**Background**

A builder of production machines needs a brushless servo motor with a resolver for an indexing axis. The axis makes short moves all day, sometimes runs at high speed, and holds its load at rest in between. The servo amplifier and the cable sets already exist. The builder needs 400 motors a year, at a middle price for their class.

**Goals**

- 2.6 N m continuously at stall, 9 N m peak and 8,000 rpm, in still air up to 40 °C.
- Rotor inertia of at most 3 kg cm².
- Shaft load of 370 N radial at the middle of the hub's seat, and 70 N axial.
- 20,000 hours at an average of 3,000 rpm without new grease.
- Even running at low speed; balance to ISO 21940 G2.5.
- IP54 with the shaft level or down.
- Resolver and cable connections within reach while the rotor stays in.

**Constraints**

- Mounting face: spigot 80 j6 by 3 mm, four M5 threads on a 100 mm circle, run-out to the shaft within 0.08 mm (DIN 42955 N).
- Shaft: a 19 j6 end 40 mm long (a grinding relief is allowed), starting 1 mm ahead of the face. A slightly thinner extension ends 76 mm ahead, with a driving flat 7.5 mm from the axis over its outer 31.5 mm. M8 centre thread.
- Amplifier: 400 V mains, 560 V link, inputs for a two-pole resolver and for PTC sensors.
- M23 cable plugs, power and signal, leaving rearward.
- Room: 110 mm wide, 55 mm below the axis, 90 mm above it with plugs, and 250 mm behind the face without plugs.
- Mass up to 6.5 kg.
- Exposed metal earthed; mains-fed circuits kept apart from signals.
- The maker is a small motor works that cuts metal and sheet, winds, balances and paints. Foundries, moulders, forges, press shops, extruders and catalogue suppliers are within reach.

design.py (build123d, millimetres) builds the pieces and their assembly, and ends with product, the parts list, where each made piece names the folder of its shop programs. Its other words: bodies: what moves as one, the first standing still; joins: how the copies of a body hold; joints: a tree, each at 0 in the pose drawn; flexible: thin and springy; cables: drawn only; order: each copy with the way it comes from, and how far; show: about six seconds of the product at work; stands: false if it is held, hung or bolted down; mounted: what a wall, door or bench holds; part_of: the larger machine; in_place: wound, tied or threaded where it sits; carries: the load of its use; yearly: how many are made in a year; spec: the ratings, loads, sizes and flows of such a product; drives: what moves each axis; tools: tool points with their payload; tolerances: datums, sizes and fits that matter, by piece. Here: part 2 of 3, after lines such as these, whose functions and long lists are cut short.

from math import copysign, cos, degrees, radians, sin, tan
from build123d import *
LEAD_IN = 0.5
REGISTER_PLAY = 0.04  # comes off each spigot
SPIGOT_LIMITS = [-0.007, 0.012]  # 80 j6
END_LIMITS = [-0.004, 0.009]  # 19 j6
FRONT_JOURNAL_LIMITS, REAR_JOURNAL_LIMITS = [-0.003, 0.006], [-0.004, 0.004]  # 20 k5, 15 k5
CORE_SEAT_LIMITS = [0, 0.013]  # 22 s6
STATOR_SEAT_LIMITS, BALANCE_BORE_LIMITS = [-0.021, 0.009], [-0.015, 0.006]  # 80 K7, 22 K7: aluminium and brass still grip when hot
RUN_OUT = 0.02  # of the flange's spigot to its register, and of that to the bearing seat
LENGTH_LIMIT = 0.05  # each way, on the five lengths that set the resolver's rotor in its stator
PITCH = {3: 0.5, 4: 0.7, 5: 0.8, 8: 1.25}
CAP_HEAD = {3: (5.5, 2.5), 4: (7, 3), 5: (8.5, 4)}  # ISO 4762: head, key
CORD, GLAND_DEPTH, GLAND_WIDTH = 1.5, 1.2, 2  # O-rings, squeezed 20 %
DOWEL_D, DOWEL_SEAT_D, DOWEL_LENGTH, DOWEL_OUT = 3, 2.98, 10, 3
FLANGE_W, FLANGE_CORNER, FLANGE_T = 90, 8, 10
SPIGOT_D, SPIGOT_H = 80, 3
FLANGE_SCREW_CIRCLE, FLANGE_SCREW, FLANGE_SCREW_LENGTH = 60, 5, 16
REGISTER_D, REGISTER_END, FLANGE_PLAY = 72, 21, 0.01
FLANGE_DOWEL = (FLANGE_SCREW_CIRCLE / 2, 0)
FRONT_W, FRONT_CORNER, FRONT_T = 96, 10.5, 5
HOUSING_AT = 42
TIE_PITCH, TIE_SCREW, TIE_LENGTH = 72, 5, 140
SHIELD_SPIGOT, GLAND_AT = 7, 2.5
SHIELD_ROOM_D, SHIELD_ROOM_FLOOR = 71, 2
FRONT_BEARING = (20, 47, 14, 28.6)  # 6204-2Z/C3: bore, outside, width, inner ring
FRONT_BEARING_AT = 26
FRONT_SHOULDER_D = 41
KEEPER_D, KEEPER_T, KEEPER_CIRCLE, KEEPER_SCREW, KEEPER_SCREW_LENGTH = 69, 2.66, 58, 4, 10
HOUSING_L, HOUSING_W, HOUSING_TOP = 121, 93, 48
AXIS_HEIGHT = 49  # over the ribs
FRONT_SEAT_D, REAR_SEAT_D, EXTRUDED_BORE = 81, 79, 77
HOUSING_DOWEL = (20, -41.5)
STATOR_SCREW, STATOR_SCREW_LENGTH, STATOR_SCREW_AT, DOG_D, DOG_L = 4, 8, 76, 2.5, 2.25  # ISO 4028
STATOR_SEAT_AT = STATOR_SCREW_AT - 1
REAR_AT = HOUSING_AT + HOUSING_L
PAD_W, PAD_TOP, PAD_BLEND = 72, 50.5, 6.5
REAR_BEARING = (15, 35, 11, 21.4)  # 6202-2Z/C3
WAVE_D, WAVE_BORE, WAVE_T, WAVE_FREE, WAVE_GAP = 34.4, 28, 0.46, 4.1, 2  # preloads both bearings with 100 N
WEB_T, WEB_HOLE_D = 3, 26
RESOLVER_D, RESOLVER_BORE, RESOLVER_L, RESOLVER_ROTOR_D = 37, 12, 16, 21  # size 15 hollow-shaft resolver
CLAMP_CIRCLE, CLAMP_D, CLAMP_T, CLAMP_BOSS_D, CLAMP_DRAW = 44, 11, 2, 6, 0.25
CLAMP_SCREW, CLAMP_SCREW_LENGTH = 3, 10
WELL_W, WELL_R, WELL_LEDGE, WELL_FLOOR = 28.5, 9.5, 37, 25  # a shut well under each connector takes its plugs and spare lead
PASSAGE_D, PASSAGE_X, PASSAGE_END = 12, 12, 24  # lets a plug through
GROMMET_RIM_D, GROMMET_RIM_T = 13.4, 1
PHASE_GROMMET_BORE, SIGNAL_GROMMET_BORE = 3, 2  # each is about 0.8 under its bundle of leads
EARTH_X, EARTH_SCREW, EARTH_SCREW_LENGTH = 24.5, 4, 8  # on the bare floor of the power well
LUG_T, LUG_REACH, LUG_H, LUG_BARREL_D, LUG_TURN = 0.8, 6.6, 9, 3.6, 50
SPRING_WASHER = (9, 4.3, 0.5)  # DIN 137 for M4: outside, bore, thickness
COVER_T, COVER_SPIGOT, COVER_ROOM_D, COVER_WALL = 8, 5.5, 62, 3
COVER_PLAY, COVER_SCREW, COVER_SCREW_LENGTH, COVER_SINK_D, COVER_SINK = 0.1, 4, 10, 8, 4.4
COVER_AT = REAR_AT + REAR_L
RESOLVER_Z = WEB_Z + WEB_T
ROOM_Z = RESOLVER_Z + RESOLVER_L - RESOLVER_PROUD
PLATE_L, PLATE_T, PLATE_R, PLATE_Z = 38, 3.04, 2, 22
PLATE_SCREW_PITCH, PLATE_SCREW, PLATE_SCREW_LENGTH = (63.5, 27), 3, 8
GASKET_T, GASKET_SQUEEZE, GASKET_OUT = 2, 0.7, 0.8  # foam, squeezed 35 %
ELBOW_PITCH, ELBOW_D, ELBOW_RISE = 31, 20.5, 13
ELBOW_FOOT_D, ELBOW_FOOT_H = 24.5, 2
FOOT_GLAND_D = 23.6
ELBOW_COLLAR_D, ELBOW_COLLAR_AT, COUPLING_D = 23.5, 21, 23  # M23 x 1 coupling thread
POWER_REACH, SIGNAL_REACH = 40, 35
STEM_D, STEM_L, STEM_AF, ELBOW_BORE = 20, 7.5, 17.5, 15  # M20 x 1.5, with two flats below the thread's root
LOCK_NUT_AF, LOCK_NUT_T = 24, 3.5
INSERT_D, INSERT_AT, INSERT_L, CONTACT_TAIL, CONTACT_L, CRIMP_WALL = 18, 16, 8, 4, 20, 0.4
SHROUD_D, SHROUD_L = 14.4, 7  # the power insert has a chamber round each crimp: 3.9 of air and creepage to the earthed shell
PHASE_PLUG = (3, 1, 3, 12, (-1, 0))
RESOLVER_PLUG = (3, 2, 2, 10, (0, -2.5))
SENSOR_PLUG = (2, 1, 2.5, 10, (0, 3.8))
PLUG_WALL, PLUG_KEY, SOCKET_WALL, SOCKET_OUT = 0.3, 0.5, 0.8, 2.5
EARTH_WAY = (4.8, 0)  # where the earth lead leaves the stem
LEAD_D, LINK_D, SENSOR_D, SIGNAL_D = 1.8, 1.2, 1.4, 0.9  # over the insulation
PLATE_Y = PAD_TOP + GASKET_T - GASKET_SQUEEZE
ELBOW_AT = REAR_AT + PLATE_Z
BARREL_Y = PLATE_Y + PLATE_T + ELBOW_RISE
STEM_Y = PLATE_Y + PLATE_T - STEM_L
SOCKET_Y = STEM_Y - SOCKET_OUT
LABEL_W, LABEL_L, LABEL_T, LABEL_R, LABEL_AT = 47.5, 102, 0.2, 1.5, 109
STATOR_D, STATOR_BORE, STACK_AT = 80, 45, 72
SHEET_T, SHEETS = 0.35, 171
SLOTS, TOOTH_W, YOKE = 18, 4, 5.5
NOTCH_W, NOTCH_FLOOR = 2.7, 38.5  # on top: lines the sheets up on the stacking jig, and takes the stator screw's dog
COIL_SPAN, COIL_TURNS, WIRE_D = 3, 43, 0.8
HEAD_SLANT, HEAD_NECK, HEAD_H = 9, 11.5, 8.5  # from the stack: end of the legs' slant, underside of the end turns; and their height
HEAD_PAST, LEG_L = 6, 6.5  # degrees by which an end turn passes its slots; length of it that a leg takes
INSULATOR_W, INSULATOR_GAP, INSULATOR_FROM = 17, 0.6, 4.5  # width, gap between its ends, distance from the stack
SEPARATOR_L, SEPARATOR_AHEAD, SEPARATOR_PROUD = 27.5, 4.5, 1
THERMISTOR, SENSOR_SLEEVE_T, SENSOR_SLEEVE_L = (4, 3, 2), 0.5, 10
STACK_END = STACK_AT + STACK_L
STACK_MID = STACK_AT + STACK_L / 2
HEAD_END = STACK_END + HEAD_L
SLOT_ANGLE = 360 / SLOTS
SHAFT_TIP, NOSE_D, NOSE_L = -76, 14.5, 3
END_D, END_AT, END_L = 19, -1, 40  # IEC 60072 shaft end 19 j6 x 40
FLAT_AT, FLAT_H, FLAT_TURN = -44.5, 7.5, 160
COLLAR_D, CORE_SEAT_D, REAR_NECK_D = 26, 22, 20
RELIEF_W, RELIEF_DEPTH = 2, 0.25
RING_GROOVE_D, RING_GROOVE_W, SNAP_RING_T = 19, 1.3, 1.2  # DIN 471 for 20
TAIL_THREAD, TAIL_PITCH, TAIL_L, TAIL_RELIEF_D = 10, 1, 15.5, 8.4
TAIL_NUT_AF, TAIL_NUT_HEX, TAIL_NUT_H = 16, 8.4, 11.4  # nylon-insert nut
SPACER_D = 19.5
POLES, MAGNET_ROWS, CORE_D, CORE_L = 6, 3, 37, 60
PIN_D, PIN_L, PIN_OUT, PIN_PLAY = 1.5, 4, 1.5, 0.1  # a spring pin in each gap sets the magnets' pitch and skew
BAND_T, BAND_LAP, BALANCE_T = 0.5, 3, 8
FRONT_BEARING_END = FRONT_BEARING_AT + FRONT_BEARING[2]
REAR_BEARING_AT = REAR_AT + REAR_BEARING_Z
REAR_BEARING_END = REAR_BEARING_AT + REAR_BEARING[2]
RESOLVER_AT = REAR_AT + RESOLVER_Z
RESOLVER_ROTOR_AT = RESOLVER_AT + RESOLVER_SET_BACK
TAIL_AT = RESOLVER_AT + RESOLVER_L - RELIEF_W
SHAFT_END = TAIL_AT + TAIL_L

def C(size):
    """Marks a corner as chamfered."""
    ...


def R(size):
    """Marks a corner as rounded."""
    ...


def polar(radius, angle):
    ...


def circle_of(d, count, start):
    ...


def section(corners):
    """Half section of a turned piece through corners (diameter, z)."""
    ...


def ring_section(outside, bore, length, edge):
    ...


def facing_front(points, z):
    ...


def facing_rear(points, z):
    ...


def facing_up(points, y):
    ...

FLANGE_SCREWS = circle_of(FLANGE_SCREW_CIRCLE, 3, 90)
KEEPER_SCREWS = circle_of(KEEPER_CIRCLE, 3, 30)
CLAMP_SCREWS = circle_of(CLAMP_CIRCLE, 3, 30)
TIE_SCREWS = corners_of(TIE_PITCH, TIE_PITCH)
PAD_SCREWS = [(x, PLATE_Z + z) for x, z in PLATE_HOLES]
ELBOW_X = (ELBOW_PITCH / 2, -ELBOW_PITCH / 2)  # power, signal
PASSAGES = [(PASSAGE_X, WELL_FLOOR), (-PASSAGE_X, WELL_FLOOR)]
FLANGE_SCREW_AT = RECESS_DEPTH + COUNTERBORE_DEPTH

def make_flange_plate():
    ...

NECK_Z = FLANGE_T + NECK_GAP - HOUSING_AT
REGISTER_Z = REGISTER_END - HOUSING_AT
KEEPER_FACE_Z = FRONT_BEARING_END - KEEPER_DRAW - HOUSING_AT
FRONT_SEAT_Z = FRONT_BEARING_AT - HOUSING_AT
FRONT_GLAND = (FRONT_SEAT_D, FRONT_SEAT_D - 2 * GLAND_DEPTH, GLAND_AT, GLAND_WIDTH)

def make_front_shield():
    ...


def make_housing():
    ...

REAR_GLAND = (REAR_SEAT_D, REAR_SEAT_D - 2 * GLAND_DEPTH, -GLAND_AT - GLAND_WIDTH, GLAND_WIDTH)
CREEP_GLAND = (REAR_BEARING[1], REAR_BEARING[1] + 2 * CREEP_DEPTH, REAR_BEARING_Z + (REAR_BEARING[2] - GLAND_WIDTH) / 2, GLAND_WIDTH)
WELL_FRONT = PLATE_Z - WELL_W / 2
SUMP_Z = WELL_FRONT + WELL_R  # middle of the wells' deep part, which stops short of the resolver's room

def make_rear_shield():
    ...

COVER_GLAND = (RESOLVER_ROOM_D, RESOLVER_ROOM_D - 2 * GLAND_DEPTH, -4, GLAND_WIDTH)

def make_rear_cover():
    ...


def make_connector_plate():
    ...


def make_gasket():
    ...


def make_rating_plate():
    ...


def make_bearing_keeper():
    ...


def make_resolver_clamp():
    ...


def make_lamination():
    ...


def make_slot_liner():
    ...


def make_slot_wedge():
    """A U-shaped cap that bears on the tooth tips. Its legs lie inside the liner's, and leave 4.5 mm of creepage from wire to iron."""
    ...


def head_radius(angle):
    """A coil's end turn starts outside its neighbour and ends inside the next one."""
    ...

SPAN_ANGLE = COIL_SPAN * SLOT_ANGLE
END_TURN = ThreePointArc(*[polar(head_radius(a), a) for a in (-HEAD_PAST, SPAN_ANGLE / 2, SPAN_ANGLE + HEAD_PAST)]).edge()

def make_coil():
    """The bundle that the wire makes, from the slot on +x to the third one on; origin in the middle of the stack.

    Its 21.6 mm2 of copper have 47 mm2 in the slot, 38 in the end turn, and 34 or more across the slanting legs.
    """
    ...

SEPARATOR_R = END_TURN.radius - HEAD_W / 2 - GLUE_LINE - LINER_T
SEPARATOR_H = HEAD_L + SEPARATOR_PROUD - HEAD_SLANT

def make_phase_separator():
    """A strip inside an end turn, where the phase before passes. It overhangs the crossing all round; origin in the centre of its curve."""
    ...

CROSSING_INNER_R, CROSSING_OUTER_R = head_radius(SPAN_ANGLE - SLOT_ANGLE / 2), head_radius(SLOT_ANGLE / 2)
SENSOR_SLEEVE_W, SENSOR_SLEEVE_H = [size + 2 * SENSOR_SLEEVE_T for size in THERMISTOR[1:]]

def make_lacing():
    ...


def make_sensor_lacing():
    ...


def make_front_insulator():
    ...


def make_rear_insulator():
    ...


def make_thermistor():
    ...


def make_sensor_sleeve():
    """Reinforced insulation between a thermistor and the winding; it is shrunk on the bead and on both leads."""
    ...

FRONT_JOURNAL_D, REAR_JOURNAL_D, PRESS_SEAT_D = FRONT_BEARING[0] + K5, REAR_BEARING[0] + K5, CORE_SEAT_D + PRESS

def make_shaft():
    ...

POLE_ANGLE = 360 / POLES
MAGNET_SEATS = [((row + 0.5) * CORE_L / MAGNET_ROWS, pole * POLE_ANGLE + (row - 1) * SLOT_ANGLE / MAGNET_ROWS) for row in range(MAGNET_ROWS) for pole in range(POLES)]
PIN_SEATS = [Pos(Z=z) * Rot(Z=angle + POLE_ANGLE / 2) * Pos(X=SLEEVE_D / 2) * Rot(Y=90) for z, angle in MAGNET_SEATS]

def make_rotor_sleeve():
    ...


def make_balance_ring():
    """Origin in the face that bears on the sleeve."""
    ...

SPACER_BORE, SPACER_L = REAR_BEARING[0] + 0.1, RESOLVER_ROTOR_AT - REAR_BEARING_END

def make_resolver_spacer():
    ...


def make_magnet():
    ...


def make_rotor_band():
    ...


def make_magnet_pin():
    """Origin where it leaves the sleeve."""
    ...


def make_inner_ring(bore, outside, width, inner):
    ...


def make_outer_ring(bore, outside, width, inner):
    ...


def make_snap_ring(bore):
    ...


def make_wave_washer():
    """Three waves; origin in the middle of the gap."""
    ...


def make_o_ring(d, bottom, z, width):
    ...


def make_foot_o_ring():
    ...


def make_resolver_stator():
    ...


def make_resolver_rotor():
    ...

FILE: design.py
def make_elbow(reach):
    """Angled M23 receptacle; origin on the plate, the barrel points to -y."""
    barrel = Plane.XZ.shift_origin((0, 0, ELBOW_RISE))
    with BuildPart() as elbow:
        revolve(section([(0, -STEM_L), (STEM_D, -STEM_L, C(LEAD_IN)), (STEM_D, 0), (ELBOW_FOOT_D, 0), (ELBOW_FOOT_D, ELBOW_FOOT_H, R(0.8)),
                         (ELBOW_D, ELBOW_FOOT_H + 2), (ELBOW_D, ELBOW_RISE), (0, ELBOW_RISE)]), Axis.Z)
        revolve(section([(STEM_D, 0), (FOOT_GLAND_D, 0), (FOOT_GLAND_D, GLAND_DEPTH), (STEM_D, GLAND_DEPTH)]), Axis.Z, mode=Mode.SUBTRACT)
        with Locations((0, 0, ELBOW_RISE)):
            Sphere(ELBOW_D / 2, rotation=(0, 0, -90))
        with BuildSketch(barrel):
            Circle(ELBOW_D / 2 - 0.05)
        extrude(amount=ELBOW_COLLAR_AT)
        with BuildSketch(barrel.offset(ELBOW_COLLAR_AT)):
            Circle(ELBOW_COLLAR_D / 2)
        extrude(amount=4)
        with BuildSketch(barrel.offset(ELBOW_COLLAR_AT + 4)):
            Circle(COUPLING_D / 2)
        extrude(amount=reach - ELBOW_COLLAR_AT - 4)
        chamfer(elbow.edges().group_by(Axis.Y)[0], LEAD_IN)
        with GridLocations(0, STEM_AF + STEM_D, 1, 2):
            Box(STEM_D, STEM_D, STEM_L, align=(Align.CENTER, Align.CENTER, Align.MAX), mode=Mode.SUBTRACT)
        with Locations((0, 0, -STEM_L)):
            Cylinder(ELBOW_BORE / 2, STEM_L + ELBOW_RISE, align=(Align.CENTER, Align.CENTER, Align.MIN), mode=Mode.SUBTRACT)
        with Locations((0, 0, ELBOW_RISE)):
            Sphere(ELBOW_BORE / 2 + 0.3, mode=Mode.SUBTRACT)
        with BuildSketch(barrel):
            Circle(ELBOW_BORE / 2 - 0.2)
        extrude(amount=INSERT_AT, mode=Mode.SUBTRACT)
        with BuildSketch(barrel.offset(INSERT_AT)):
            Circle(INSERT_D / 2)
            # keyway for the plug's coding nose
            with Locations((0, INSERT_D / 2)):
                Rectangle(2, 1.4)
        extrude(amount=reach, mode=Mode.SUBTRACT)
    return elbow.part


POWER_PINS = circle_of(10, 4, 45)
BRAKE_PINS = circle_of(12, 4, 0)  # unused
SIGNAL_PINS = circle_of(12, 9, 90) + circle_of(4.6, 3, 90)


def make_insert(large, small, shroud=0):
    with BuildPart() as insert:
        Cylinder(INSERT_D / 2, INSERT_L, align=(Align.CENTER, Align.CENTER, Align.MIN))
        for d, pins in ((2, large), (1, small)):
            for pin in pins:
                with Locations(pin):
                    Hole(d / 2)
        if shroud:
            with BuildSketch():
                Circle(SHROUD_D / 2)
                for d, pins in ((2, large), (1, small)):
                    with Locations(*pins):
                        Circle(d / 2 + CRIMP_WALL, mode=Mode.SUBTRACT)
            extrude(amount=-shroud)
    return insert.part


def make_contact(d):
    with BuildPart() as contact:
        revolve(section([(0, -CONTACT_TAIL), (d + 2 * CRIMP_WALL, -CONTACT_TAIL), (d + 2 * CRIMP_WALL, 0), (d, 0), (d, CONTACT_L - CONTACT_TAIL, R(0.4 * d)), (0, CONTACT_L - CONTACT_TAIL)]), Axis.Z)
    return contact.part


# Inner plugs, sockets and their potting: origin under the stem's axis, z up. The phases' row lies along y, the others along x.
def plug_turn(plug):
    return Pos(*plug[4]) * Rot(Z=90 if plug is PHASE_PLUG else 0)


def plug_outline(plug, wall):
    ways, rows, pitch = plug[:3]
    with BuildSketch(Plane(plug_turn(plug))) as sketch:
        RectangleRounded(ways * pitch + 2 * wall, rows * pitch + 2 * wall, wall)
        if wall == PLUG_WALL:  # key, off the middle
            with Locations((pitch / 2, rows * pitch / 2 + wall)):
                Rectangle(1, 2 * PLUG_KEY)
    return sketch.sketch


def plug_ways(plug):
    ways, rows, pitch = plug[:3]
    return [(plug_turn(plug) * way).position for way in GridLocations(pitch, pitch, ways, rows).local_locations]


def make_plug(plug):
    """Origin in the socket's mouth; half of it stands out to be gripped."""
    with BuildPart() as body:
        extrude(plug_outline(plug, PLUG_WALL), plug[3] / 2, both=True)
        chamfer(body.edges().group_by(Axis.Z)[-1], 0.2)
    return body.part


def make_socket(plug):
    """Origin in its mouth."""
    with BuildPart() as socket:
        extrude(plug_outline(plug, PLUG_WALL + SOCKET_WALL), plug[3])
        extrude(plug_outline(plug, PLUG_WALL), plug[3] / 2, mode=Mode.SUBTRACT)
    return socket.part


def make_potting(plugs, leads=()):
    """Resin that holds the sockets in a stem; origin in the stem's mouth."""
    with BuildPart() as potting:
        with BuildSketch():
            Circle(ELBOW_BORE / 2)
            for plug in plugs:
                add(plug_outline(plug, PLUG_WALL + SOCKET_WALL), mode=Mode.SUBTRACT)
            for lead in leads:
                with Locations(lead):
                    Circle(LEAD_D / 2 + 0.1, mode=Mode.SUBTRACT)
        extrude(amount=STEM_L)
    return potting.part


GROMMET_L, RESOLVER_GROMMET_L = SHIELD_ROOM_FLOOR + WELL_FRONT + 0.5, 4


def make_grommet(bore, length):
    """Slit along one side, so that it goes round the leads once their plug has passed, and grips them; drawn shut."""
    with BuildPart() as grommet:
        revolve(section([(bore, -GROMMET_RIM_T, R(0.8)), (GROMMET_RIM_D, -GROMMET_RIM_T, R(0.4)), (GROMMET_RIM_D, 0), (PASSAGE_D + 0.1, 0),
                         (PASSAGE_D + 0.1, length, C(0.4)), (bore, length, R(0.8))]), Axis.Z)
    return grommet.part


def make_earth_lug():
    """Ring terminal whose teeth bite through the oxide; its barrel stands upright on -x."""
    with BuildPart() as lug:
        with BuildSketch():
            Circle(4)
            Rectangle(LUG_REACH, 3, align=(Align.MAX, Align.CENTER))
            Circle(EARTH_SCREW / 2 + 0.15, mode=Mode.SUBTRACT)
            with PolarLocations(EARTH_SCREW / 2, 8):
                Rectangle(2, 0.7, mode=Mode.SUBTRACT)
        extrude(amount=LUG_T)
        with Locations((-LUG_REACH, 0)):
            Box(LUG_T, 3, LUG_H / 2, align=(Align.CENTER, Align.CENTER, Align.MIN))
        with BuildSketch(Plane.XY.offset(LUG_H)):
            with Locations((-LUG_REACH, 0)):
                Circle(LUG_BARREL_D / 2)
        extrude(amount=-5)
    return lug.part


def make_cap_screw(size, length):
    head, key = CAP_HEAD[size]
    with BuildPart() as screw:
        revolve(section([(0, -length), (size, -length, C(0.12 * size)), (size, 0), (head, 0), (head, size, C(0.1 * size)), (0, size)]), Axis.Z)
        with BuildSketch(Plane.XY.offset(size)):
            RegularPolygon(key / 2, 6, major_radius=False)
        extrude(amount=-0.55 * size, mode=Mode.SUBTRACT)
    return screw.part


def make_stator_screw():
    size, length = STATOR_SCREW, STATOR_SCREW_LENGTH
    with BuildPart() as screw:
        revolve(section([(0, -length), (DOG_D, -length), (DOG_D, DOG_L - length), (size, DOG_L - length, C(0.4)), (size, 0, C(0.4)), (0, 0)]), Axis.Z)
        with BuildSketch():
            RegularPolygon(size / 4, 6, major_radius=False)
        extrude(amount=-2.5, mode=Mode.SUBTRACT)
    return screw.part


def make_spring_washer():
    with BuildPart() as washer:
        revolve(ring_section(*SPRING_WASHER, 0.05), Axis.Z)
    return washer.part


def make_nut(thread, across_flats, height, collar=0):
    with BuildPart() as nut:
        with BuildSketch():
            RegularPolygon(across_flats / 2, 6, major_radius=False)
        extrude(amount=height)
        corners = 1.16 * across_flats
        revolve(section([(thread, 0), (across_flats, 0), (corners, 1), (corners, height - 1), (across_flats, height), (thread, height)]), Axis.Z, mode=Mode.INTERSECT)
        if collar:
            revolve(section([(thread, height), (across_flats - 1, height), (across_flats - 1, height + collar, R(1)), (thread, height + collar)]), Axis.Z)
    return nut.part


def make_dowel():
    with BuildPart() as dowel:
        revolve(section([(0, 0), (DOWEL_D, 0, C(0.3)), (DOWEL_D, DOWEL_LENGTH, C(0.3)), (0, DOWEL_LENGTH)]), Axis.Z)
    return dowel.part


# ================================================================ places
MOTOR = Plane((0, 0, AXIS_HEIGHT), x_dir=(-1, 0, 0), z_dir=(0, 1, 0)).location
ROTOR = MOTOR * Rot(Z=360 - FLAT_TURN)
COILS = SLOTS // 2
COIL_ANGLES = [2 * SLOT_ANGLE * k for k in range(COILS)]  # phases U, V, W in turn
SENSED = (4, 5, 6)  # the coils that carry a thermistor: one of each phase
INSIDE_END_TURN = Plane(END_TURN.arc_center, x_dir=END_TURN @ 0 - END_TURN.arc_center, z_dir=(0, 0, 1)).location * Rot(Z=-degrees(SEPARATOR_AHEAD / SEPARATOR_R))
CROSSING = END_TURN.param_at_point(END_TURN.closest_points(Vertex(*polar(CROSSING_OUTER_R, SLOT_ANGLE / 2), 0))[0])
ON_END_TURN = Plane(END_TURN @ CROSSING, x_dir=END_TURN % CROSSING, z_dir=(0, 0, 1)).location
SENSORS = [Pos(Z=HEAD_END + SENSOR_SLEEVE_H / 2) * Rot(Z=COIL_ANGLES[k]) * ON_END_TURN for k in SENSED]
LACED = [(STACK_AT, k) for k in range(COILS)] + [(STACK_END, k) for k in range(COILS) if k not in SENSED]
EARTH = facing_up([(EARTH_X, REAR_AT + SUMP_Z)], WELL_FLOOR)[0] * Rot(Z=LUG_TURN)


def at(station, x=0, y=0):
    return MOTOR * Pos(x, y, station)


def on_rotor(station, turn=0):
    return ROTOR * Pos(Z=station) * Rot(Z=turn)


def on_top(x, y, station):
    return MOTOR * facing_up([(x, station)], y)[0]


def over_crossing(end, coil):
    return at(end) * Rot(Z=COIL_ANGLES[coil] + SLOT_ANGLE / 2) * Rot(X=180 if end == STACK_AT else 0)


def o_ring_at(station, gland):
    return at(station + gland[2] + gland[3] / 2)


if __name__ == "__main__":
    lamination, liner, wedge, coil, lacing = make_lamination(), make_slot_liner(), make_slot_wedge(), make_coil(), make_lacing()
    magnet, balance_ring, clamp, dowel = make_magnet(), make_balance_ring(), make_resolver_clamp(), make_dowel()
    flange_screw, tie_screw = make_cap_screw(FLANGE_SCREW, FLANGE_SCREW_LENGTH), make_cap_screw(TIE_SCREW, TIE_LENGTH)
    keeper_screw, cover_screw = make_cap_screw(KEEPER_SCREW, KEEPER_SCREW_LENGTH), make_cap_screw(COVER_SCREW, COVER_SCREW_LENGTH)
    clamp_screw, plate_screw = make_cap_screw(CLAMP_SCREW, CLAMP_SCREW_LENGTH), make_cap_screw(PLATE_SCREW, PLATE_SCREW_LENGTH)
    separator, foot_o_ring, magnet_pin = make_phase_separator(), make_foot_o_ring(), make_magnet_pin()
    thermistor, sensor_sleeve, sensor_lacing = make_thermistor(), make_sensor_sleeve(), make_sensor_lacing()
    large_contact, small_contact, lock_nut = make_contact(2), make_contact(1), make_nut(STEM_D, LOCK_NUT_AF, LOCK_NUT_T)
    power, signal = [at(ELBOW_AT + INSERT_AT, x, BARREL_Y) for x in ELBOW_X]
    slots = [at(STACK_MID) * Rot(Z=SLOT_ANGLE * k) for k in range(SLOTS)]
    separated = [STACK_AT - HEAD_SLANT - SEPARATOR_H / 2, STACK_END + HEAD_SLANT + SEPARATOR_H / 2]
    power_socket, signal_socket = [on_top(x, SOCKET_Y, ELBOW_AT) for x in ELBOW_X]
    power_passage, signal_passage = [MOTOR * place for place in facing_rear(PASSAGES, REAR_AT - SHIELD_ROOM_FLOOR)]
    earth = MOTOR * EARTH
    assembly = Compound(children=[
        at(HOUSING_AT) * make_housing(),  # Housing-1
        at(0) * make_flange_plate(),  # Flange plate-1
        at(HOUSING_AT) * make_front_shield(),  # Front shield-1
        at(REAR_AT) * make_rear_shield(),  # Rear shield-1
        at(COVER_AT) * make_rear_cover(),  # Rear cover-1
        on_top(0, HOUSING_TOP, LABEL_AT) * make_rating_plate(),  # Rating plate-1
        *[MOTOR * place * flange_screw for place in facing_front(FLANGE_SCREWS, FLANGE_SCREW_AT)],  # Flange screw
        *[MOTOR * place * tie_screw for place in facing_front(TIE_SCREWS, HOUSING_AT - FRONT_T)],  # Tie screw
        *[MOTOR * place * cover_screw for place in facing_rear(TIE_SCREWS, COVER_AT + COVER_T - COVER_SINK)],  # Cover screw
        at(HOUSING_AT - DOWEL_OUT, *HOUSING_DOWEL) * dowel,  # Dowel-1
        at(REAR_AT + DOWEL_OUT - DOWEL_LENGTH, *HOUSING_DOWEL) * dowel,  # Dowel-2
        at(REGISTER_END - DOWEL_OUT, *FLANGE_DOWEL) * dowel,  # Dowel-3
        o_ring_at(HOUSING_AT, FRONT_GLAND) * make_o_ring(*FRONT_GLAND),  # Front O-ring-1
        o_ring_at(REAR_AT, REAR_GLAND) * make_o_ring(*REAR_GLAND),  # Rear O-ring-1
        o_ring_at(COVER_AT, COVER_GLAND) * make_o_ring(*COVER_GLAND),  # Cover O-ring-1
        o_ring_at(REAR_AT, CREEP_GLAND) * make_o_ring(*CREEP_GLAND),  # Creep ring-1
        *[at(STACK_AT + SHEET_T * k) * lamination for k in range(SHEETS)],  # Stator lamination
        on_top(0, NOTCH_FLOOR + STATOR_SCREW_LENGTH, STATOR_SCREW_AT) * make_stator_screw(),  # Stator screw-1
        *[slot * liner for slot in slots],  # Slot liner
        *[slot * wedge for slot in slots],  # Slot wedge
        *[at(STACK_MID) * Rot(Z=angle) * coil for angle in COIL_ANGLES],  # Stator coil
        *[at(station) * Rot(Z=angle) * INSIDE_END_TURN * separator for station in separated for angle in COIL_ANGLES],  # Phase separator
        *[over_crossing(end, k) * lacing for end, k in LACED],  # Lacing
        *[over_crossing(STACK_END, k) * sensor_lacing for k in SENSED],  # Sensor lacing
        at(STACK_AT - INSULATOR_FROM - INSULATOR_W) * make_front_insulator(),  # Front insulator-1
        at(STACK_END + INSULATOR_FROM) * make_rear_insulator(),  # Rear insulator-1
        *[MOTOR * place * thermistor for place in SENSORS],  # Thermistor
        *[MOTOR * place * sensor_sleeve for place in SENSORS],  # Sensor sleeve
        on_rotor(0) * make_shaft(),  # Shaft-1
        on_rotor(STACK_AT) * make_rotor_sleeve(),  # Rotor sleeve-1
        *[on_rotor(STACK_AT) * place * magnet_pin for place in PIN_SEATS],  # Magnet pin
        on_rotor(STACK_AT) * Rot(X=180) * balance_ring,  # Balance ring-1
        on_rotor(STACK_AT + CORE_L) * balance_ring,  # Balance ring-2
        *[on_rotor(STACK_AT + z, angle) * magnet for z, angle in MAGNET_SEATS],  # Rotor magnet
        on_rotor(STACK_AT + CORE_L / 2) * make_rotor_band(),  # Rotor band-1
        on_rotor(FRONT_BEARING_AT) * make_inner_ring(*FRONT_BEARING),  # Front bearing inner-1
        at(FRONT_BEARING_AT) * make_outer_ring(*FRONT_BEARING),  # Front bearing outer-1
        on_rotor(FRONT_BEARING_AT - SNAP_RING_T) * make_snap_ring(RING_GROOVE_D),  # Snap ring-1
        at(FRONT_BEARING_END) * make_bearing_keeper(),  # Bearing keeper-1
        *[MOTOR * place * keeper_screw for place in facing_rear(KEEPER_SCREWS, FRONT_BEARING_END + KEEPER_T)],  # Keeper screw
        on_rotor(REAR_BEARING_AT) * make_inner_ring(*REAR_BEARING),  # Rear bearing inner-1
        at(REAR_BEARING_AT) * make_outer_ring(*REAR_BEARING),  # Rear bearing outer-1
        at(REAR_BEARING_END + WAVE_GAP / 2) * make_wave_washer(),  # Wave washer-1
        on_rotor(REAR_BEARING_END) * make_resolver_spacer(),  # Resolver spacer-1
        on_rotor(RESOLVER_ROTOR_AT) * make_resolver_rotor(),  # Resolver rotor-1
        at(RESOLVER_AT) * make_resolver_stator(),  # Resolver stator-1
        on_rotor(RESOLVER_ROTOR_AT + RESOLVER_L) * make_nut(TAIL_THREAD, TAIL_NUT_AF, TAIL_NUT_HEX, TAIL_NUT_H - TAIL_NUT_HEX),  # Resolver nut-1
        *[MOTOR * place * clamp for place in facing_rear(CLAMP_SCREWS, RESOLVER_AT + RESOLVER_L)],  # Resolver clamp
        *[MOTOR * place * clamp_screw for place in facing_rear(CLAMP_SCREWS, RESOLVER_AT + RESOLVER_L + CLAMP_T)],  # Clamp screw
        power_passage * make_grommet(PHASE_GROMMET_BORE, GROMMET_L),  # Grommet-1
        signal_passage * make_grommet(SIGNAL_GROMMET_BORE, GROMMET_L),  # Sensor grommet-1
        MOTOR * facing_front(PASSAGES, REAR_AT + ROOM_Z)[1] * make_grommet(SIGNAL_GROMMET_BORE, RESOLVER_GROMMET_L),  # Resolver grommet-1
        earth * make_earth_lug(),  # Earth lug-1
        earth * Pos(Z=LUG_T) * make_spring_washer(),  # Earth washer-1
        earth * Pos(Z=LUG_T + SPRING_WASHER[2]) * make_cap_screw(EARTH_SCREW, EARTH_SCREW_LENGTH),  # Earth screw-1
        on_top(0, PAD_TOP - GASKET_SQUEEZE / 2, ELBOW_AT) * make_gasket(),  # Gasket-1
        on_top(0, PLATE_Y, ELBOW_AT) * make_connector_plate(),  # Connector plate-1
        *[on_top(x, PLATE_Y + PLATE_T, REAR_AT + z) * plate_screw for x, z in PAD_SCREWS],  # Plate screw
        on_top(ELBOW_X[0], PLATE_Y + PLATE_T, ELBOW_AT) * make_elbow(POWER_REACH),  # Power connector-1
        power * make_insert(POWER_PINS, BRAKE_PINS, SHROUD_L),  # Power insert-1
        *[power * Pos(*pin) * large_contact for pin in POWER_PINS],  # Power contact
        *[power * Pos(*pin) * small_contact for pin in BRAKE_PINS],  # Spare contact
        on_top(ELBOW_X[1], PLATE_Y + PLATE_T, ELBOW_AT) * make_elbow(SIGNAL_REACH),  # Signal connector-1
        signal * make_insert([], SIGNAL_PINS),  # Signal insert-1
        *[signal * Pos(*pin) * small_contact for pin in SIGNAL_PINS],  # Signal contact
        *[on_top(x, PLATE_Y + PLATE_T + GLAND_DEPTH / 2, ELBOW_AT) * foot_o_ring for x in ELBOW_X],  # Connector O-ring
        *[on_top(x, PLATE_Y - LOCK_NUT_T, ELBOW_AT) * lock_nut for x in ELBOW_X],  # Lock nut
        power_socket * make_socket(PHASE_PLUG),  # Phase socket-1
        power_socket * make_plug(PHASE_PLUG),  # Phase plug-1
        power_socket * Pos(Z=SOCKET_OUT) * make_potting([PHASE_PLUG], [EARTH_WAY]),  # Power potting-1
        signal_socket * make_socket(RESOLVER_PLUG),  # Resolver socket-1
        signal_socket * make_plug(RESOLVER_PLUG),  # Resolver plug-1
        signal_socket * make_socket(SENSOR_PLUG),  # Sensor socket-1
        signal_socket * make_plug(SENSOR_PLUG),  # Sensor plug-1
        signal_socket * Pos(Z=SOCKET_OUT) * make_potting([RESOLVER_PLUG, SENSOR_PLUG]),  # Signal potting-1
    ])


# ================================================================ wiring
REARWARD, FORWARD, UPWARD = (0, 0, 1), (0, 0, -1), (0, 1, 0)


def wire(d, colour, points):
    """A lead through points (x, y, station), each with its direction or else in line with its neighbours."""
    spots = [Vector(point[:3]) for point in points]
    through = []
    for k, (spot, point) in enumerate(zip(spots, points)):
        x, y, z = (Vector(point[3]) if len(point) > 3 else spots[min(k + 1, len(spots) - 1)] - spots[max(k - 1, 0)]).normalized()
        through.append(["frame", [round(v, 2) for v in (-spot.X, spot.Z, AXIS_HEIGHT + spot.Y)], [round(v, 3) for v in (-x, z, y)]])
    return {"d": d, "finish": f"{colour} plastic", "through": through}


def over_head(radius, angle, height):
    return (*polar(radius, angle), HEAD_END + height)


COIL_START, COIL_END = [(head_radius(a), a) for a in (-HEAD_PAST, SPAN_ANGLE + HEAD_PAST)]  # radius, angle


def link(first, second, end):
    """A sleeved wire over the rear head, from the inner end of one coil to an end of another."""
    (r0, a0), (r1, a1) = COIL_END, end
    a0, a1 = a0 + COIL_ANGLES[first], a1 + COIL_ANGLES[second]
    arch = ((0, 0.5), (0.25, 3.4), (0.6, 4.6), (0.95, 4), (1, 0.5))  # share of the way outward, height
    return wire(LINK_D, "#d9c98a", [over_head(r0 + (r1 - r0) * out, a0 + (a1 - a0) * k / 4, h) for k, (out, h) in enumerate(arch)])


def in_stem(side, way, y):
    """A point on the line of a plug's way, heading up."""
    return (ELBOW_X[side] + way[0], y, ELBOW_AT - way[1], UPWARD)


def to_plug(side, plug, way, lane, comes_from):
    """Off the head from that direction, through a grommet by its lane there, and up the well into a plug."""
    x, y, mouth = PASSAGES[side][0] + lane[0], WELL_FLOOR + lane[1], REAR_AT - SHIELD_ROOM_FLOOR
    bend = [] if comes_from is None else [(*(Vector(x, y, mouth - LEAD_BEND) + Vector(polar(LEAD_BEND, comes_from))), polar(-1, comes_from))]
    return [*bend, (x, y, mouth, REARWARD), (x, y, mouth + GROMMET_L, REARWARD), in_stem(side, way, SOCKET_Y - plug[3] / 2)]


def to_contact(side, pin):
    """The way into a contact's crimp; in the power connector it leads through the insert's chamber."""
    stops = (CONTACT_TAIL,) if side else (SHROUD_L, CONTACT_TAIL)
    return [(ELBOW_X[side] + pin[0], BARREL_Y + pin[1], ELBOW_AT + INSERT_AT - ahead, REARWARD) for ahead in stops]


def from_socket(side, plug, way, pin):
    """From a socket round the elbow to a contact's crimp."""
    sweep = [LEAD_SWEEP] if pin is POWER_PINS[0] else []
    return [in_stem(side, way, SOCKET_Y + plug[3]), *sweep, *to_contact(side, pin)]


def from_resolver(way):
    """From the resolver's face straight over into its grommet, and up the signal well into the plug."""
    lane = (Vector(way) - Vector(RESOLVER_PLUG[4])) * SIGNAL_D / RESOLVER_PLUG[2]
    x, y, face = PASSAGES[1][0] + lane.X, WELL_FLOOR - lane.Y, RESOLVER_AT + RESOLVER_L
    start = Vector(PASSAGES[1]).normalized() * RESOLVER_LEADS_R + Vector(lane.X, lane.Y)
    return [(start.X, start.Y, face - 1, REARWARD), ((start.X + x) / 2, (start.Y + y) / 2, face + 5 - lane.Y), (x, y, REAR_AT + ROOM_Z, FORWARD),
            (x, y, REAR_AT + ROOM_Z - RESOLVER_GROMMET_L + 0.8, FORWARD), (x - 0.5, WELL_FLOOR + 4.5, ELBOW_AT - 0.5 - lane.Y, UPWARD),
            in_stem(1, way, SOCKET_Y - RESOLVER_PLUG[3] / 2)]


def in_sleeve(sensor, end, way):
    """A thermistor lead's two points, at the bead and at the sleeve's mouth on that end; way: 1 with the angle, -1 against it."""
    plane = Plane(SENSORS[sensor])
    return [(*plane.from_local_coords((end * size / 2, 0, 0)), tuple(plane.x_dir * way)) for size in (THERMISTOR[0], SENSOR_SLEEVE_L)][::end * way]


RESOLVER_LEADS_R, LEAD_BEND = 14.6, 6.5
LEAD_SWEEP = (ELBOW_X[0] + 2.5, BARREL_Y - 0.5, ELBOW_AT + 3)  # the rearmost phase lead rises to here before it bends to its chamber

PHASE_WAYS, RESOLVER_WAYS, SENSOR_WAYS = [[(way.X, way.Y) for way in plug_ways(plug)] for plug in (PHASE_PLUG, RESOLVER_PLUG, SENSOR_PLUG)]
PHASE_STARTS = [over_head(COIL_START[0], COIL_START[1] + angle, 0.9) for angle in COIL_ANGLES[:3]]
PHASES = [  # colour, way over the head, lane in the grommet, direction that it comes from, contact
    ("black", [PHASE_STARTS[0], over_head(32, 12, 2.6), over_head(28.5, 32, 2.6)], polar(1.05, 270), -40, POWER_PINS[0]),
    ("red", [PHASE_STARTS[1]], polar(1.05, 30), -10, POWER_PINS[2]),
    ("blue", [(*PHASE_STARTS[2], (0.2, -1, 0.4))], polar(1.05, 150), None, POWER_PINS[1])]
RESOLVER_COLOURS = ("red", "black", "yellow", "blue", "orange", "grey")
RESOLVER_PINS = [SIGNAL_PINS[k] for k in (3, 2, 4, 5, 6, 7)]
SENSOR_RETURN = [over_head(28, 271, 3.2), over_head(21, 265, 3.2), *[over_head(23.8, angle, 2.4) for angle in (225, 195, 165)]]
# The leads are laced to the head and gripped by the grommets. In its own well each has 50 mm to spare, so that the plate lifts
# and the plugs come into the open; drawn short
CABLES = [
    *[wire(LEAD_D, colour, start + to_plug(0, PHASE_PLUG, way, lane, side)) for (colour, start, lane, side, _), way in zip(PHASES, PHASE_WAYS)],
    *[wire(LEAD_D, colour, from_socket(0, PHASE_PLUG, way, pin)) for (colour, *_, pin), way in zip(PHASES, PHASE_WAYS)],
    wire(LEAD_D, "#7fb52a", [(*(EARTH * Pos(-LUG_REACH, 0, LUG_H)).position, UPWARD), *[in_stem(0, EARTH_WAY, y) for y in (STEM_Y, STEM_Y + STEM_L)], *to_contact(0, POWER_PINS[3])]),
    *[link(k, k + 3, COIL_START) for k in range(COILS - 3)],
    *[link(k, k + 1, COIL_END) for k in (COILS - 3, COILS - 2)],  # star point
    wire(SENSOR_D, "white", [*in_sleeve(0, -1, -1), over_head(33.5, 144, 2), *to_plug(1, SENSOR_PLUG, SENSOR_WAYS[0], (-0.7, 0.4), 205)]),
    *[wire(SENSOR_D, "white", [*in_sleeve(k, 1, 1), over_head(34, COIL_ANGLES[SENSED[k]] + 29, 2), *in_sleeve(k + 1, -1, 1)]) for k in range(len(SENSED) - 1)],
    wire(SENSOR_D, "white", [*in_sleeve(-1, 1, 1), *SENSOR_RETURN, *to_plug(1, SENSOR_PLUG, SENSOR_WAYS[1], (0.7, -0.4), 230)]),
    *[wire(SIGNAL_D, "white", from_socket(1, SENSOR_PLUG, way, pin)) for way, pin in zip(SENSOR_WAYS, SIGNAL_PINS[1::-1])],
    *[wire(SIGNAL_D, colour, from_resolver(way)) for colour, way in zip(RESOLVER_COLOURS, RESOLVER_WAYS)],
    *[wire(SIGNAL_D, colour, from_socket(1, RESOLVER_PLUG, way, pin)) for colour, way, pin in zip(RESOLVER_COLOURS, RESOLVER_WAYS, RESOLVER_PINS)],
]


# ================================================================ product
def copies(name, count, first=1):
    return [f"{name}-{k}" for k in range(first, first + count)]


def made(folder, material, finish):
    return {"folder": folder, "material": material, "finish": finish}


def cap_screw(size, length):
    return {"bought": f"ISO4762 M{size}x{length}", "finish": "blackened steel"}


def o_ring(bore):
    return {"bought": f"ORING {bore}x{CORD}", "material": "rubber FKM", "finish": "black rubber"}


def thread(male, d, pitch, start, end):
    return {"male": male, "d": d, "pitch": pitch, "from": [0, 0, start], "to": [0, 0, end]}


def on_skin(d, z):
    return [0, -d / 2, z]


def fit(d, z, size, **more):
    return {"at": on_skin(d, z), "size": size, **more}


def shoulder(outside, inside, z):
    return {"at": on_skin((outside + inside) / 2, z), "place": LENGTH_LIMIT}


def put(names, way, travel):
    return {"put": [names] if isinstance(names, str) else names, "from": way, "travel": travel}


def outward(angle):
    """The way from the rotor's axis, at that angle from the drive flat."""
    return [round(v, 4) for v in Plane(on_rotor(0, angle)).x_dir]


def inner_plug(text, grams):
    return {"bought": f"keyed latching {text}", "material": "PA6-GF30 V0", "finish": "#e8e4d8 plastic", "grams": grams}


FRONT, REAR, ABOVE, BELOW = [0, -1, 0], [0, 1, 0], [0, 0, 1], [0, 0, -1]
BLACK = "#161618 paint"
POWER_SOCKET = "M23 angled power receptacle, 8 pins, 630 V 30 A"
SIGNAL_SOCKET = "M23 angled signal receptacle, 12 pins, 160 V 7 A"
RESOLVER = "hollow-shaft resolver size 15, 2 poles, 7 V 10 kHz"
LAMINATIONS, LINERS, WEDGES = copies("Stator lamination", SHEETS), copies("Slot liner", SLOTS), copies("Slot wedge", SLOTS)
WINDING, LACINGS, MAGNETS = copies("Stator coil", COILS), copies("Lacing", len(LACED)), copies("Rotor magnet", len(MAGNET_SEATS))
SEPARATORS, MAGNET_PINS = copies("Phase separator", 2 * COILS), copies("Magnet pin", len(PIN_SEATS))
THERMISTORS, SENSOR_SLEEVES, SENSOR_LACINGS = [copies(name, len(SENSED)) for name in ("Thermistor", "Sensor sleeve", "Sensor lacing")]
POTTED = {"Power": ["Phase"], "Signal": ["Resolver", "Sensor"]}  # each connector, and the sockets in its stem
POWER_UNIT = ["Power connector-1", "Power insert-1", *copies("Power contact", 4), *copies("Spare contact", 4)]
SIGNAL_UNIT = ["Signal connector-1", "Signal insert-1", *copies("Signal contact", 12)]
LOCKED_IN = {  # each threaded piece, and the screws or nuts that medium-strength threadlocker holds in it
    "Front shield-1": copies("Flange screw", 3) + copies("Keeper screw", 3),
    "Rear shield-1": copies("Tie screw", 4) + copies("Cover screw", 4) + copies("Clamp screw", 3) + copies("Plate screw", 4),
    "Housing-1": ["Stator screw-1"], "Power connector-1": ["Lock nut-1"], "Signal connector-1": ["Lock nut-2"]}
SHAFT_LOAD_AT = [0, END_AT - END_L / 2, AXIS_HEIGHT]

product = {
    "name": "Brushless servo motor with resolver",
    "yearly": 400,
    "pieces": {
        "Housing": made("housing", "aluminium 6063-T6", BLACK),
        "Flange plate": made("flange_plate", "aluminium 6061-T6", "aluminium"),
        "Front shield": made("front_shield", "aluminium 6061-T6", BLACK),
        "Rear shield": made("rear_shield", "aluminium 6061-T6", BLACK),
        "Rear cover": made("rear_cover", "aluminium 6061-T6", BLACK),
        "Connector plate": made("connector_plate", "aluminium 6061-T6", BLACK),
        "Gasket": made("gasket", "foam", "black rubber"),
        "Rating plate": made("rating_plate", "PET", "#a9adb0 plastic"),
        "Stator lamination": made("stator_lamination", "electrical steel M270-35A", "steel"),
        "Slot liner": made("slot_liner", "PET", "#ece3c4 plastic"),
        "Slot wedge": {**made("slot_wedge", "PET", "#ece3c4 plastic"), "flexible": True},
        "Phase separator": made("phase_separator", "PET", "#ece3c4 plastic"),
        "Front insulator": made("front_insulator", "PET", "#ece3c4 plastic"),
        "Rear insulator": made("rear_insulator", "PET", "#ece3c4 plastic"),
        "Shaft": {**made("shaft", "steel C45", "steel"), "threads": [thread(True, TAIL_THREAD, TAIL_PITCH, TAIL_AT + RELIEF_W, SHAFT_END)]},
        "Rotor sleeve": made("rotor_sleeve", "free-cutting steel 11SMnPb30", "steel"),
        "Balance ring": made("balance_ring", "brass C360", "brass"),
        "Bearing keeper": made("bearing_keeper", "structural steel S355", "zinc steel"),
        "Resolver spacer": made("resolver_spacer", "free-cutting steel 11SMnPb30", "steel"),
        "Resolver clamp": made("resolver_clamp", "brass C360", "brass"),
        "Stator coil": {"bought": f"enamelled copper winding wire {WIRE_D} mm class H, {COIL_TURNS} turns", "material": "copper", "finish": "copper", "grams": 48},
        "Lacing": {"bought": "polyester lacing tape", "material": "fabric", "finish": "#e6d9a8 fabric", "grams": 0.05},
        "Sensor lacing": {"bought": "polyester lacing tape, long loop", "material": "fabric", "finish": "#e6d9a8 fabric", "grams": 0.05},
        "Thermistor": {"bought": "bead of a triple PTC thermistor 130 C, DIN 44082, with double-insulated PTFE leads", "finish": "blue plastic", "grams": 0.06},
        "Sensor sleeve": {"bought": "dual-wall fluoropolymer shrink sleeve, 175 C, 4 kV", "finish": "white plastic", "grams": 0.1},
        "Rotor magnet": {"bought": "NdFeB N38UH arc magnet 43 x 37 x 20, radially oriented, unmagnetised", "finish": "nickel", "grams": 8.2},
        "Magnet pin": {"bought": f"slotted spring pin ISO 8752 {PIN_D} x {PIN_L} A2", "material": "stainless spring steel 301", "finish": "stainless steel", "grams": 0.03},
        "Rotor band": {"bought": "resin-impregnated glass banding tape", "finish": "#c9c08a plastic", "grams": 8},
        # both bearings are ordered 2Z/C3, filled with polyurea grease on ester oil for -40 to 160 C
        "Front bearing inner": {"bought": "BEARING 6204"},
        "Front bearing outer": {"bought": "BEARING 6204"},
        "Rear bearing inner": {"bought": "BEARING 6202"},
        "Rear bearing outer": {"bought": "BEARING 6202"},
        "Snap ring": {"bought": "circlip DIN 471 20x1.2", "material": "spring steel", "finish": "blackened steel", "grams": 1.3, "flexible": True},
        "Wave washer": {"bought": f"bearing preload wave spring {WAVE_BORE} x {WAVE_D} x {WAVE_T}, {WAVE_FREE} free, 100 N at {WAVE_GAP}", "material": "spring steel",
                        "finish": "blackened steel", "grams": 1.1, "flexible": True},
        "Resolver stator": {"bought": RESOLVER, "finish": "stainless steel", "grams": 55},
        "Resolver rotor": {"bought": RESOLVER, "finish": "copper", "grams": 22},
        "Resolver nut": {"bought": f"ISO10511 M{TAIL_THREAD}x{TAIL_PITCH}"},
        "Power connector": {"bought": POWER_SOCKET, "material": "zinc", "finish": "#3d3d3a paint", "grams": 48, "threads": [thread(True, STEM_D, 1.5, 0, -STEM_L)]},
        "Power insert": {"bought": POWER_SOCKET, "material": "PA6-GF30 V0", "finish": "black plastic", "grams": 3.8},
        "Power contact": {"bought": POWER_SOCKET, "material": "brass C360", "finish": "gold", "grams": 0.5},
        "Spare contact": {"bought": POWER_SOCKET, "material": "brass C360", "finish": "gold", "grams": 0.15},
        "Signal connector": {"bought": SIGNAL_SOCKET, "material": "zinc", "finish": "#3d3d3a paint", "grams": 42, "threads": [thread(True, STEM_D, 1.5, 0, -STEM_L)]},
        "Signal insert": {"bought": SIGNAL_SOCKET, "material": "PA6-GF30 V0", "finish": "black plastic", "grams": 2.5},
        "Signal contact": {"bought": SIGNAL_SOCKET, "material": "brass C360", "finish": "gold", "grams": 0.15},
        "Lock nut": {"bought": "brass lock nut M20 x 1.5", "material": "brass C360", "finish": "nickel", "grams": 5, "threads": [thread(False, STEM_D, 1.5, 0, LOCK_NUT_T)]},
        "Phase plug": inner_plug("plug, 3 ways at 3 mm, 600 V 13 A", 0.9),
        "Phase socket": inner_plug("socket, 3 ways at 3 mm, 600 V 13 A", 1.1),
        "Resolver plug": inner_plug("plug, 2 x 3 ways at 2 mm, 125 V 2 A", 0.4),
        "Resolver socket": inner_plug("socket, 2 x 3 ways at 2 mm, 125 V 2 A", 0.6),
        "Sensor plug": inner_plug("plug, 2 ways at 2.5 mm, 250 V 3 A", 0.2),
        "Sensor socket": inner_plug("socket, 2 ways at 2.5 mm, 250 V 3 A", 0.4),
        "Power potting": {"bought": "epoxy potting resin V0, for the power stem", "finish": "black plastic", "grams": 1.3},
        "Signal potting": {"bought": "epoxy potting resin V0, for the signal stem", "finish": "black plastic", "grams": 1},
        "Grommet": {"bought": f"split sleeve grommet {PASSAGE_D} x {PHASE_GROMMET_BORE}, long", "material": "silicone", "finish": "#7f93b8 rubber", "grams": 1.3},
        "Sensor grommet": {"bought": f"split sleeve grommet {PASSAGE_D} x {SIGNAL_GROMMET_BORE}, long", "material": "silicone", "finish": "#7f93b8 rubber", "grams": 1.4},
        "Resolver grommet": {"bought": f"split sleeve grommet {PASSAGE_D} x {SIGNAL_GROMMET_BORE}, short", "material": "silicone", "finish": "#7f93b8 rubber", "grams": 0.6},
        "Earth lug": {"bought": "toothed ring terminal M4, 1 mm2, angled", "material": "phosphor bronze", "finish": "tin", "grams": 0.7},
        "Earth washer": {"bought": f"DIN137 M{EARTH_SCREW}"},
        "Front O-ring": o_ring(78),
        "Rear O-ring": o_ring(76),
        "Cover O-ring": o_ring(67),
        "Connector O-ring": o_ring(STEM_D),
        "Creep ring": o_ring(34.5),
        "Dowel": {"bought": f"ISO2338 {DOWEL_D}x{DOWEL_LENGTH}"},
        "Flange screw": cap_screw(FLANGE_SCREW, FLANGE_SCREW_LENGTH),
        "Tie screw": {"bought": f"extra-long socket head screw DIN 912 M{TIE_SCREW} x {TIE_LENGTH}, 10.9", "material": "bolt steel 23MnB4", "finish": "blackened steel", "grams": 23,
                      "threads": [thread(True, TIE_SCREW, PITCH[TIE_SCREW], 22 - TIE_LENGTH, -TIE_LENGTH)]},  # 2.5 N m; the warm housing doubles their pull
        "Stator screw": {"bought": f"dog-point set screw ISO 4028 M{STATOR_SCREW} x {STATOR_SCREW_LENGTH}", "material": "bolt steel 23MnB4", "finish": "blackened steel", "grams": 0.5,
                         "threads": [thread(True, STATOR_SCREW, PITCH[STATOR_SCREW], 0, DOG_L - STATOR_SCREW_LENGTH)]},
        "Cover screw": cap_screw(COVER_SCREW, COVER_SCREW_LENGTH),
        "Keeper screw": cap_screw(KEEPER_SCREW, KEEPER_SCREW_LENGTH),  # 1.5 N m
        "Clamp screw": cap_screw(CLAMP_SCREW, CLAMP_SCREW_LENGTH),  # 0.5 N m, once the resolver is turned to electrical zero
        "Plate screw": cap_screw(PLATE_SCREW, PLATE_SCREW_LENGTH),
        "Earth screw": {**cap_screw(EARTH_SCREW, EARTH_SCREW_LENGTH), "finish": "zinc steel"},  # 1.5 N m
    },
    "tolerances": {
        "Shaft": {"datums": [on_skin(PRESS_SEAT_D, STACK_MID), on_skin((COLLAR_D + FRONT_JOURNAL_D) / 2, FRONT_BEARING_END), [FLAT_H, 0, (SHAFT_TIP + FLAT_AT) / 2]], "features": [
            fit(END_D, END_AT - END_L / 2, END_LIMITS), fit(FRONT_JOURNAL_D, FRONT_BEARING_AT + FRONT_BEARING[2] / 2, FRONT_JOURNAL_LIMITS),
            fit(PRESS_SEAT_D, STACK_MID, CORE_SEAT_LIMITS), fit(REAR_JOURNAL_D, REAR_BEARING_AT + REAR_BEARING[2] / 2, REAR_JOURNAL_LIMITS),
            shoulder(REAR_NECK_D, REAR_JOURNAL_D, REAR_BEARING_AT)]},
        "Rotor sleeve": {"features": [fit(CORE_SEAT_D, CORE_L / 2, "H7")]},
        "Balance ring": {"features": [fit(CORE_SEAT_D, BALANCE_T / 2, BALANCE_BORE_LIMITS)]},
        "Housing": {"features": [fit(STATOR_D, STACK_MID - HOUSING_AT, STATOR_SEAT_LIMITS),  # the seat follows the measured size of each lot's stacks
                                 shoulder(HOUSING_W, FRONT_SEAT_D, 0)]},
        "Front shield": {"features": [fit(REGISTER_D, (NECK_Z + REGISTER_Z) / 2, "H6"),
                                      fit(FRONT_BEARING[1], (FRONT_SEAT_Z + KEEPER_FACE_Z) / 2, "H7", position=RUN_OUT),
                                      shoulder(FRONT_BEARING[1], FRONT_SHOULDER_D, FRONT_SEAT_Z)]},
        "Rear shield": {"datums": [on_skin((HOUSING_W + REAR_SEAT_D) / 2, 0), on_skin(REAR_SEAT_D - REGISTER_PLAY, -GLAND_AT / 2)],
                        "features": [shoulder(RESOLVER_D, WEB_HOLE_D, RESOLVER_Z)]},
        "Resolver spacer": {"datums": [on_skin((SPACER_D + SPACER_BORE) / 2, 0)], "features": [shoulder(SPACER_D, SPACER_BORE, SPACER_L)]},
        "Flange plate": {"features": [fit(REGISTER_D - FLANGE_PLAY, (FLANGE_T + REGISTER_END) / 2, "h6"),
                                      fit(SPIGOT_D, -SPIGOT_H / 2, SPIGOT_LIMITS, position=RUN_OUT)]},
    },
    "bodies": {
        "frame": ["Housing-1"],
        "rotor": ["Shaft-1", "Rotor sleeve-1", *MAGNET_PINS, *copies("Balance ring", 2), *MAGNETS, "Rotor band-1", "Front bearing inner-1",
                  "Rear bearing inner-1", "Snap ring-1", "Resolver spacer-1", "Resolver rotor-1", "Resolver nut-1"],
    },
    "joins": [
        *[[a, b, "glue"] for a, b in zip(LAMINATIONS, LAMINATIONS[1:])],  # bonding varnish
        *[[sheet, "Housing-1", "press"] for k, sheet in enumerate(LAMINATIONS) if STACK_AT + k * SHEET_T >= STATOR_SEAT_AT],  # shrunk in with the housing at 150 C
        *[[liner, WINDING[(k - COIL_SPAN * (k % 2)) // 2], "glue"] for k, liner in enumerate(LINERS)],  # impregnating varnish
        *[[wedge, WINDING[(k - COIL_SPAN * (k % 2)) // 2], "glue"] for k, wedge in enumerate(WEDGES)],
        *[[liner, LAMINATIONS[SHEETS // 2], "glue"] for liner in LINERS],
        *[[strip, WINDING[k % COILS], "glue"] for k, strip in enumerate(SEPARATORS)],
        *[[tape, WINDING[k - 1], "tie"] for tape, (_, k) in zip(LACINGS, LACED)],
        *[[tape, WINDING[k - 1], "tie"] for tape, k in zip(SENSOR_LACINGS, SENSED)],
        *[[sleeve, WINDING[k], "glue"] for sleeve, k in zip(SENSOR_SLEEVES, SENSED)],
        *[[bead, sleeve, "press"] for bead, sleeve in zip(THERMISTORS, SENSOR_SLEEVES)],  # shrunk on
        ["Front insulator-1", "Housing-1", "glue"], ["Rear insulator-1", "Housing-1", "glue"], ["Rating plate-1", "Housing-1", "glue"],
        ["Dowel-1", "Housing-1", "press"], ["Dowel-2", "Housing-1", "press"], ["Dowel-3", "Front shield-1", "press"],
        *[[grommet, "Rear shield-1", "press"] for grommet in ("Grommet-1", "Sensor grommet-1", "Resolver grommet-1")],
        *[[part, "Shaft-1", "press"] for part in ("Rotor sleeve-1", "Balance ring-1", "Balance ring-2", "Front bearing inner-1", "Rear bearing inner-1")],
        *[[pin, "Rotor sleeve-1", "press"] for pin in MAGNET_PINS],
        *[[magnet, "Rotor sleeve-1", "glue"] for magnet in MAGNETS],  # heat-cured epoxy
        *[["Rotor band-1", part, "glue"] for part in MAGNETS + copies("Balance ring", 2)],  # the band's own resin
        *[[part, unit[1], "press"] for unit in (POWER_UNIT, SIGNAL_UNIT) for part in unit[:1] + unit[2:]],  # inserts and contacts latch
        *[[f"{side} potting-1", f"{side} connector-1", "glue"] for side in POTTED],
        *[[f"{name} socket-1", f"{side} potting-1", "glue"] for side, names in POTTED.items() for name in names],
        *[[f"{name} plug-1", f"{name} socket-1", "press"] for names in POTTED.values() for name in names],  # they latch
        ["Snap ring-1", "Shaft-1", "snap"],
        ["Rear bearing outer-1", "Creep ring-1", "press"],  # the rubber keeps the ring from turning, and lets it slide lengthwise
        *[[part, host, "glue"] for host, parts in LOCKED_IN.items() for part in parts],  # threadlocker, which seals the stator screw and yields to a key
    ],
    "joints": [{"name": "shaft", "type": "hinge", "on": "frame", "moves": "rotor", "at": [0, FRONT_BEARING_AT, AXIS_HEIGHT], "axis": FRONT}],
    "drives": [{"joint": "shaft", "by": ["Stator coil-1", "Rotor magnet-1"], "rated": 2.6, "peak": 9, "speed": 48000, "brake": False}],
    "tools": [{"on": "Shaft-1", "at": SHAFT_LOAD_AT, "payload_kg": 38}],  # a motor has no payload: this is its radial shaft load of 370 N
    # Supply: three phases from the servo amplifier (400 V mains, 560 V link), 3.9 A at stall and 15 A peak, on the power connector.
    # Motor: leads U, V, W of 1 mm2 from the power contacts, by the phase plug, to the first coil of each phase; three coils in series, then the star point.
    # Earth: green-yellow lead of 1 mm2, unbroken from the fourth power contact to a toothed lug with its own screw and spring washer in the power well.
    # Both wells with the lug's seat, the joint faces, the pad's bosses and the lock nuts' seats are masked and stay bare, so that all outer metal is earthed.
    # Resolver: excitation 7 V 10 kHz 40 mA, sine and cosine; three twisted pairs from the signal connector, by the resolver plug, for the amplifier's feedback input.
    # Thermistors: one in each phase, in series; two leads from the signal connector, by the sensor plug, for the amplifier's PTC input (2.5 V).
    # Protective separation: sleeved beads and double-insulated leads on the winding; behind it the earthed wall between the two wells.
    # No brake and no fan: the winding's 71 W leave through stack, housing and flange.
    # Fuses, overcurrent trip and stop circuit lie in the amplifier, which brakes the motor and cuts its three phases.
    "cables": CABLES,
    "order": [
        *[{"group": sleeve, "steps": [{"put": [bead]}, {"put": [sleeve], "in_place": "threaded"}]} for bead, sleeve in zip(THERMISTORS, SENSOR_SLEEVES)],
        {"group": "stator", "steps": [
            {"put": LAMINATIONS[:1]},
            *[put(sheet, REAR, 5) for sheet in LAMINATIONS[1:]],
            put(LINERS, REAR, 70),
            *[{"put": [coil], "in_place": "wound"} for coil in WINDING],
            put(WEDGES, REAR, 90),  # pushed in behind the wire, before the heads are pressed to shape
            put(SEPARATORS[:COILS], FRONT, 15),
            put(SEPARATORS[COILS:], REAR, 15),
            *[put(f"@{sleeve}", REAR, 10) for sleeve in SENSOR_SLEEVES],
            {"put": LACINGS + SENSOR_LACINGS, "in_place": "tied"}]},
        {"group": "front end", "steps": [
            {"put": ["Front shield-1"]},
            put("Dowel-3", FRONT, 30),
            put(["Front bearing outer-1", "Front bearing inner-1"], REAR, 30),
            put("Bearing keeper-1", REAR, 20),
            put(copies("Keeper screw", 3), REAR, 25),
            put("Front O-ring-1", REAR, 10)]},
        {"group": "core", "steps": [
            {"put": ["Rotor sleeve-1"]},
            *[put(pin, outward(angle + POLE_ANGLE / 2), 10) for pin, (_, angle) in zip(MAGNET_PINS, MAGNET_SEATS)]]},
        {"group": "rotor", "steps": [
            {"put": ["Shaft-1"]},
            put("Balance ring-1", REAR, 150),  # rings at 250 C and sleeve at 300 C slide on with 0.03 of play
            put("@core", REAR, 140),
            put("Balance ring-2", REAR, 80),
            *[put(magnet, outward(angle), 10) for magnet, (_, angle) in zip(MAGNETS, MAGNET_SEATS)],
            {"put": ["Rotor band-1"], "in_place": "wound"},  # then cured, magnetised to six poles in a fixture, and balanced
            put("@front end", FRONT, 130),
            put("Snap ring-1", FRONT, 105),
            put(["Rear bearing outer-1", "Rear bearing inner-1"], REAR, 50)]},
        {"group": "rear end", "steps": [
            {"put": ["Rear shield-1"]},
            put(["Grommet-1", "Sensor grommet-1"], FRONT, 20),
            put("Wave washer-1", FRONT, 25),
            put("Creep ring-1", FRONT, 15),
            put("Rear O-ring-1", FRONT, 10)]},
        # the contacts are crimped to short leads on the bench; these are fed through the elbow and clicked into their socket
        *[{"group": f"{side} insert", "steps": [{"put": unit[1:2]}, put(unit[2:], FRONT, 20)]} for side, unit in zip(POTTED, (POWER_UNIT, SIGNAL_UNIT))],
        *[{"group": f"{side} elbow", "steps": [
            {"put": [f"{side} connector-1"]},
            put(f"@{side} insert", REAR, 30),
            put([f"{name} socket-1" for name in names], BELOW, 15),
            {"put": [f"{side} potting-1"], "in_place": "poured"},
            put(seal, BELOW, 15)]} for (side, names), seal in zip(POTTED.items(), copies("Connector O-ring", 2))],
        {"group": "connectors", "steps": [
            {"put": ["Connector plate-1"]},
            *[put(f"@{side} elbow", ABOVE, 15) for side in POTTED],
            put(copies("Lock nut", 2), BELOW, 15),
            put(["Phase plug-1", "Resolver plug-1", "Sensor plug-1"], BELOW, 10)]},  # with the plate held over the wells
        {"group": "cover", "steps": [{"put": ["Rear cover-1"]}, put("Cover O-ring-1", FRONT, 12)]},
        {"put": ["Housing-1"]},
        put("Dowel-1", FRONT, 15),
        put("Dowel-2", REAR, 15),
        put("Stator screw-1", ABOVE, 15),  # half a turn short as a guide; tightened and sealed once the housing is cold
        put("@stator", FRONT, 120),
        put("Front insulator-1", FRONT, 35),
        put("Rear insulator-1", REAR, 35),
        put("@rotor", FRONT, 175),
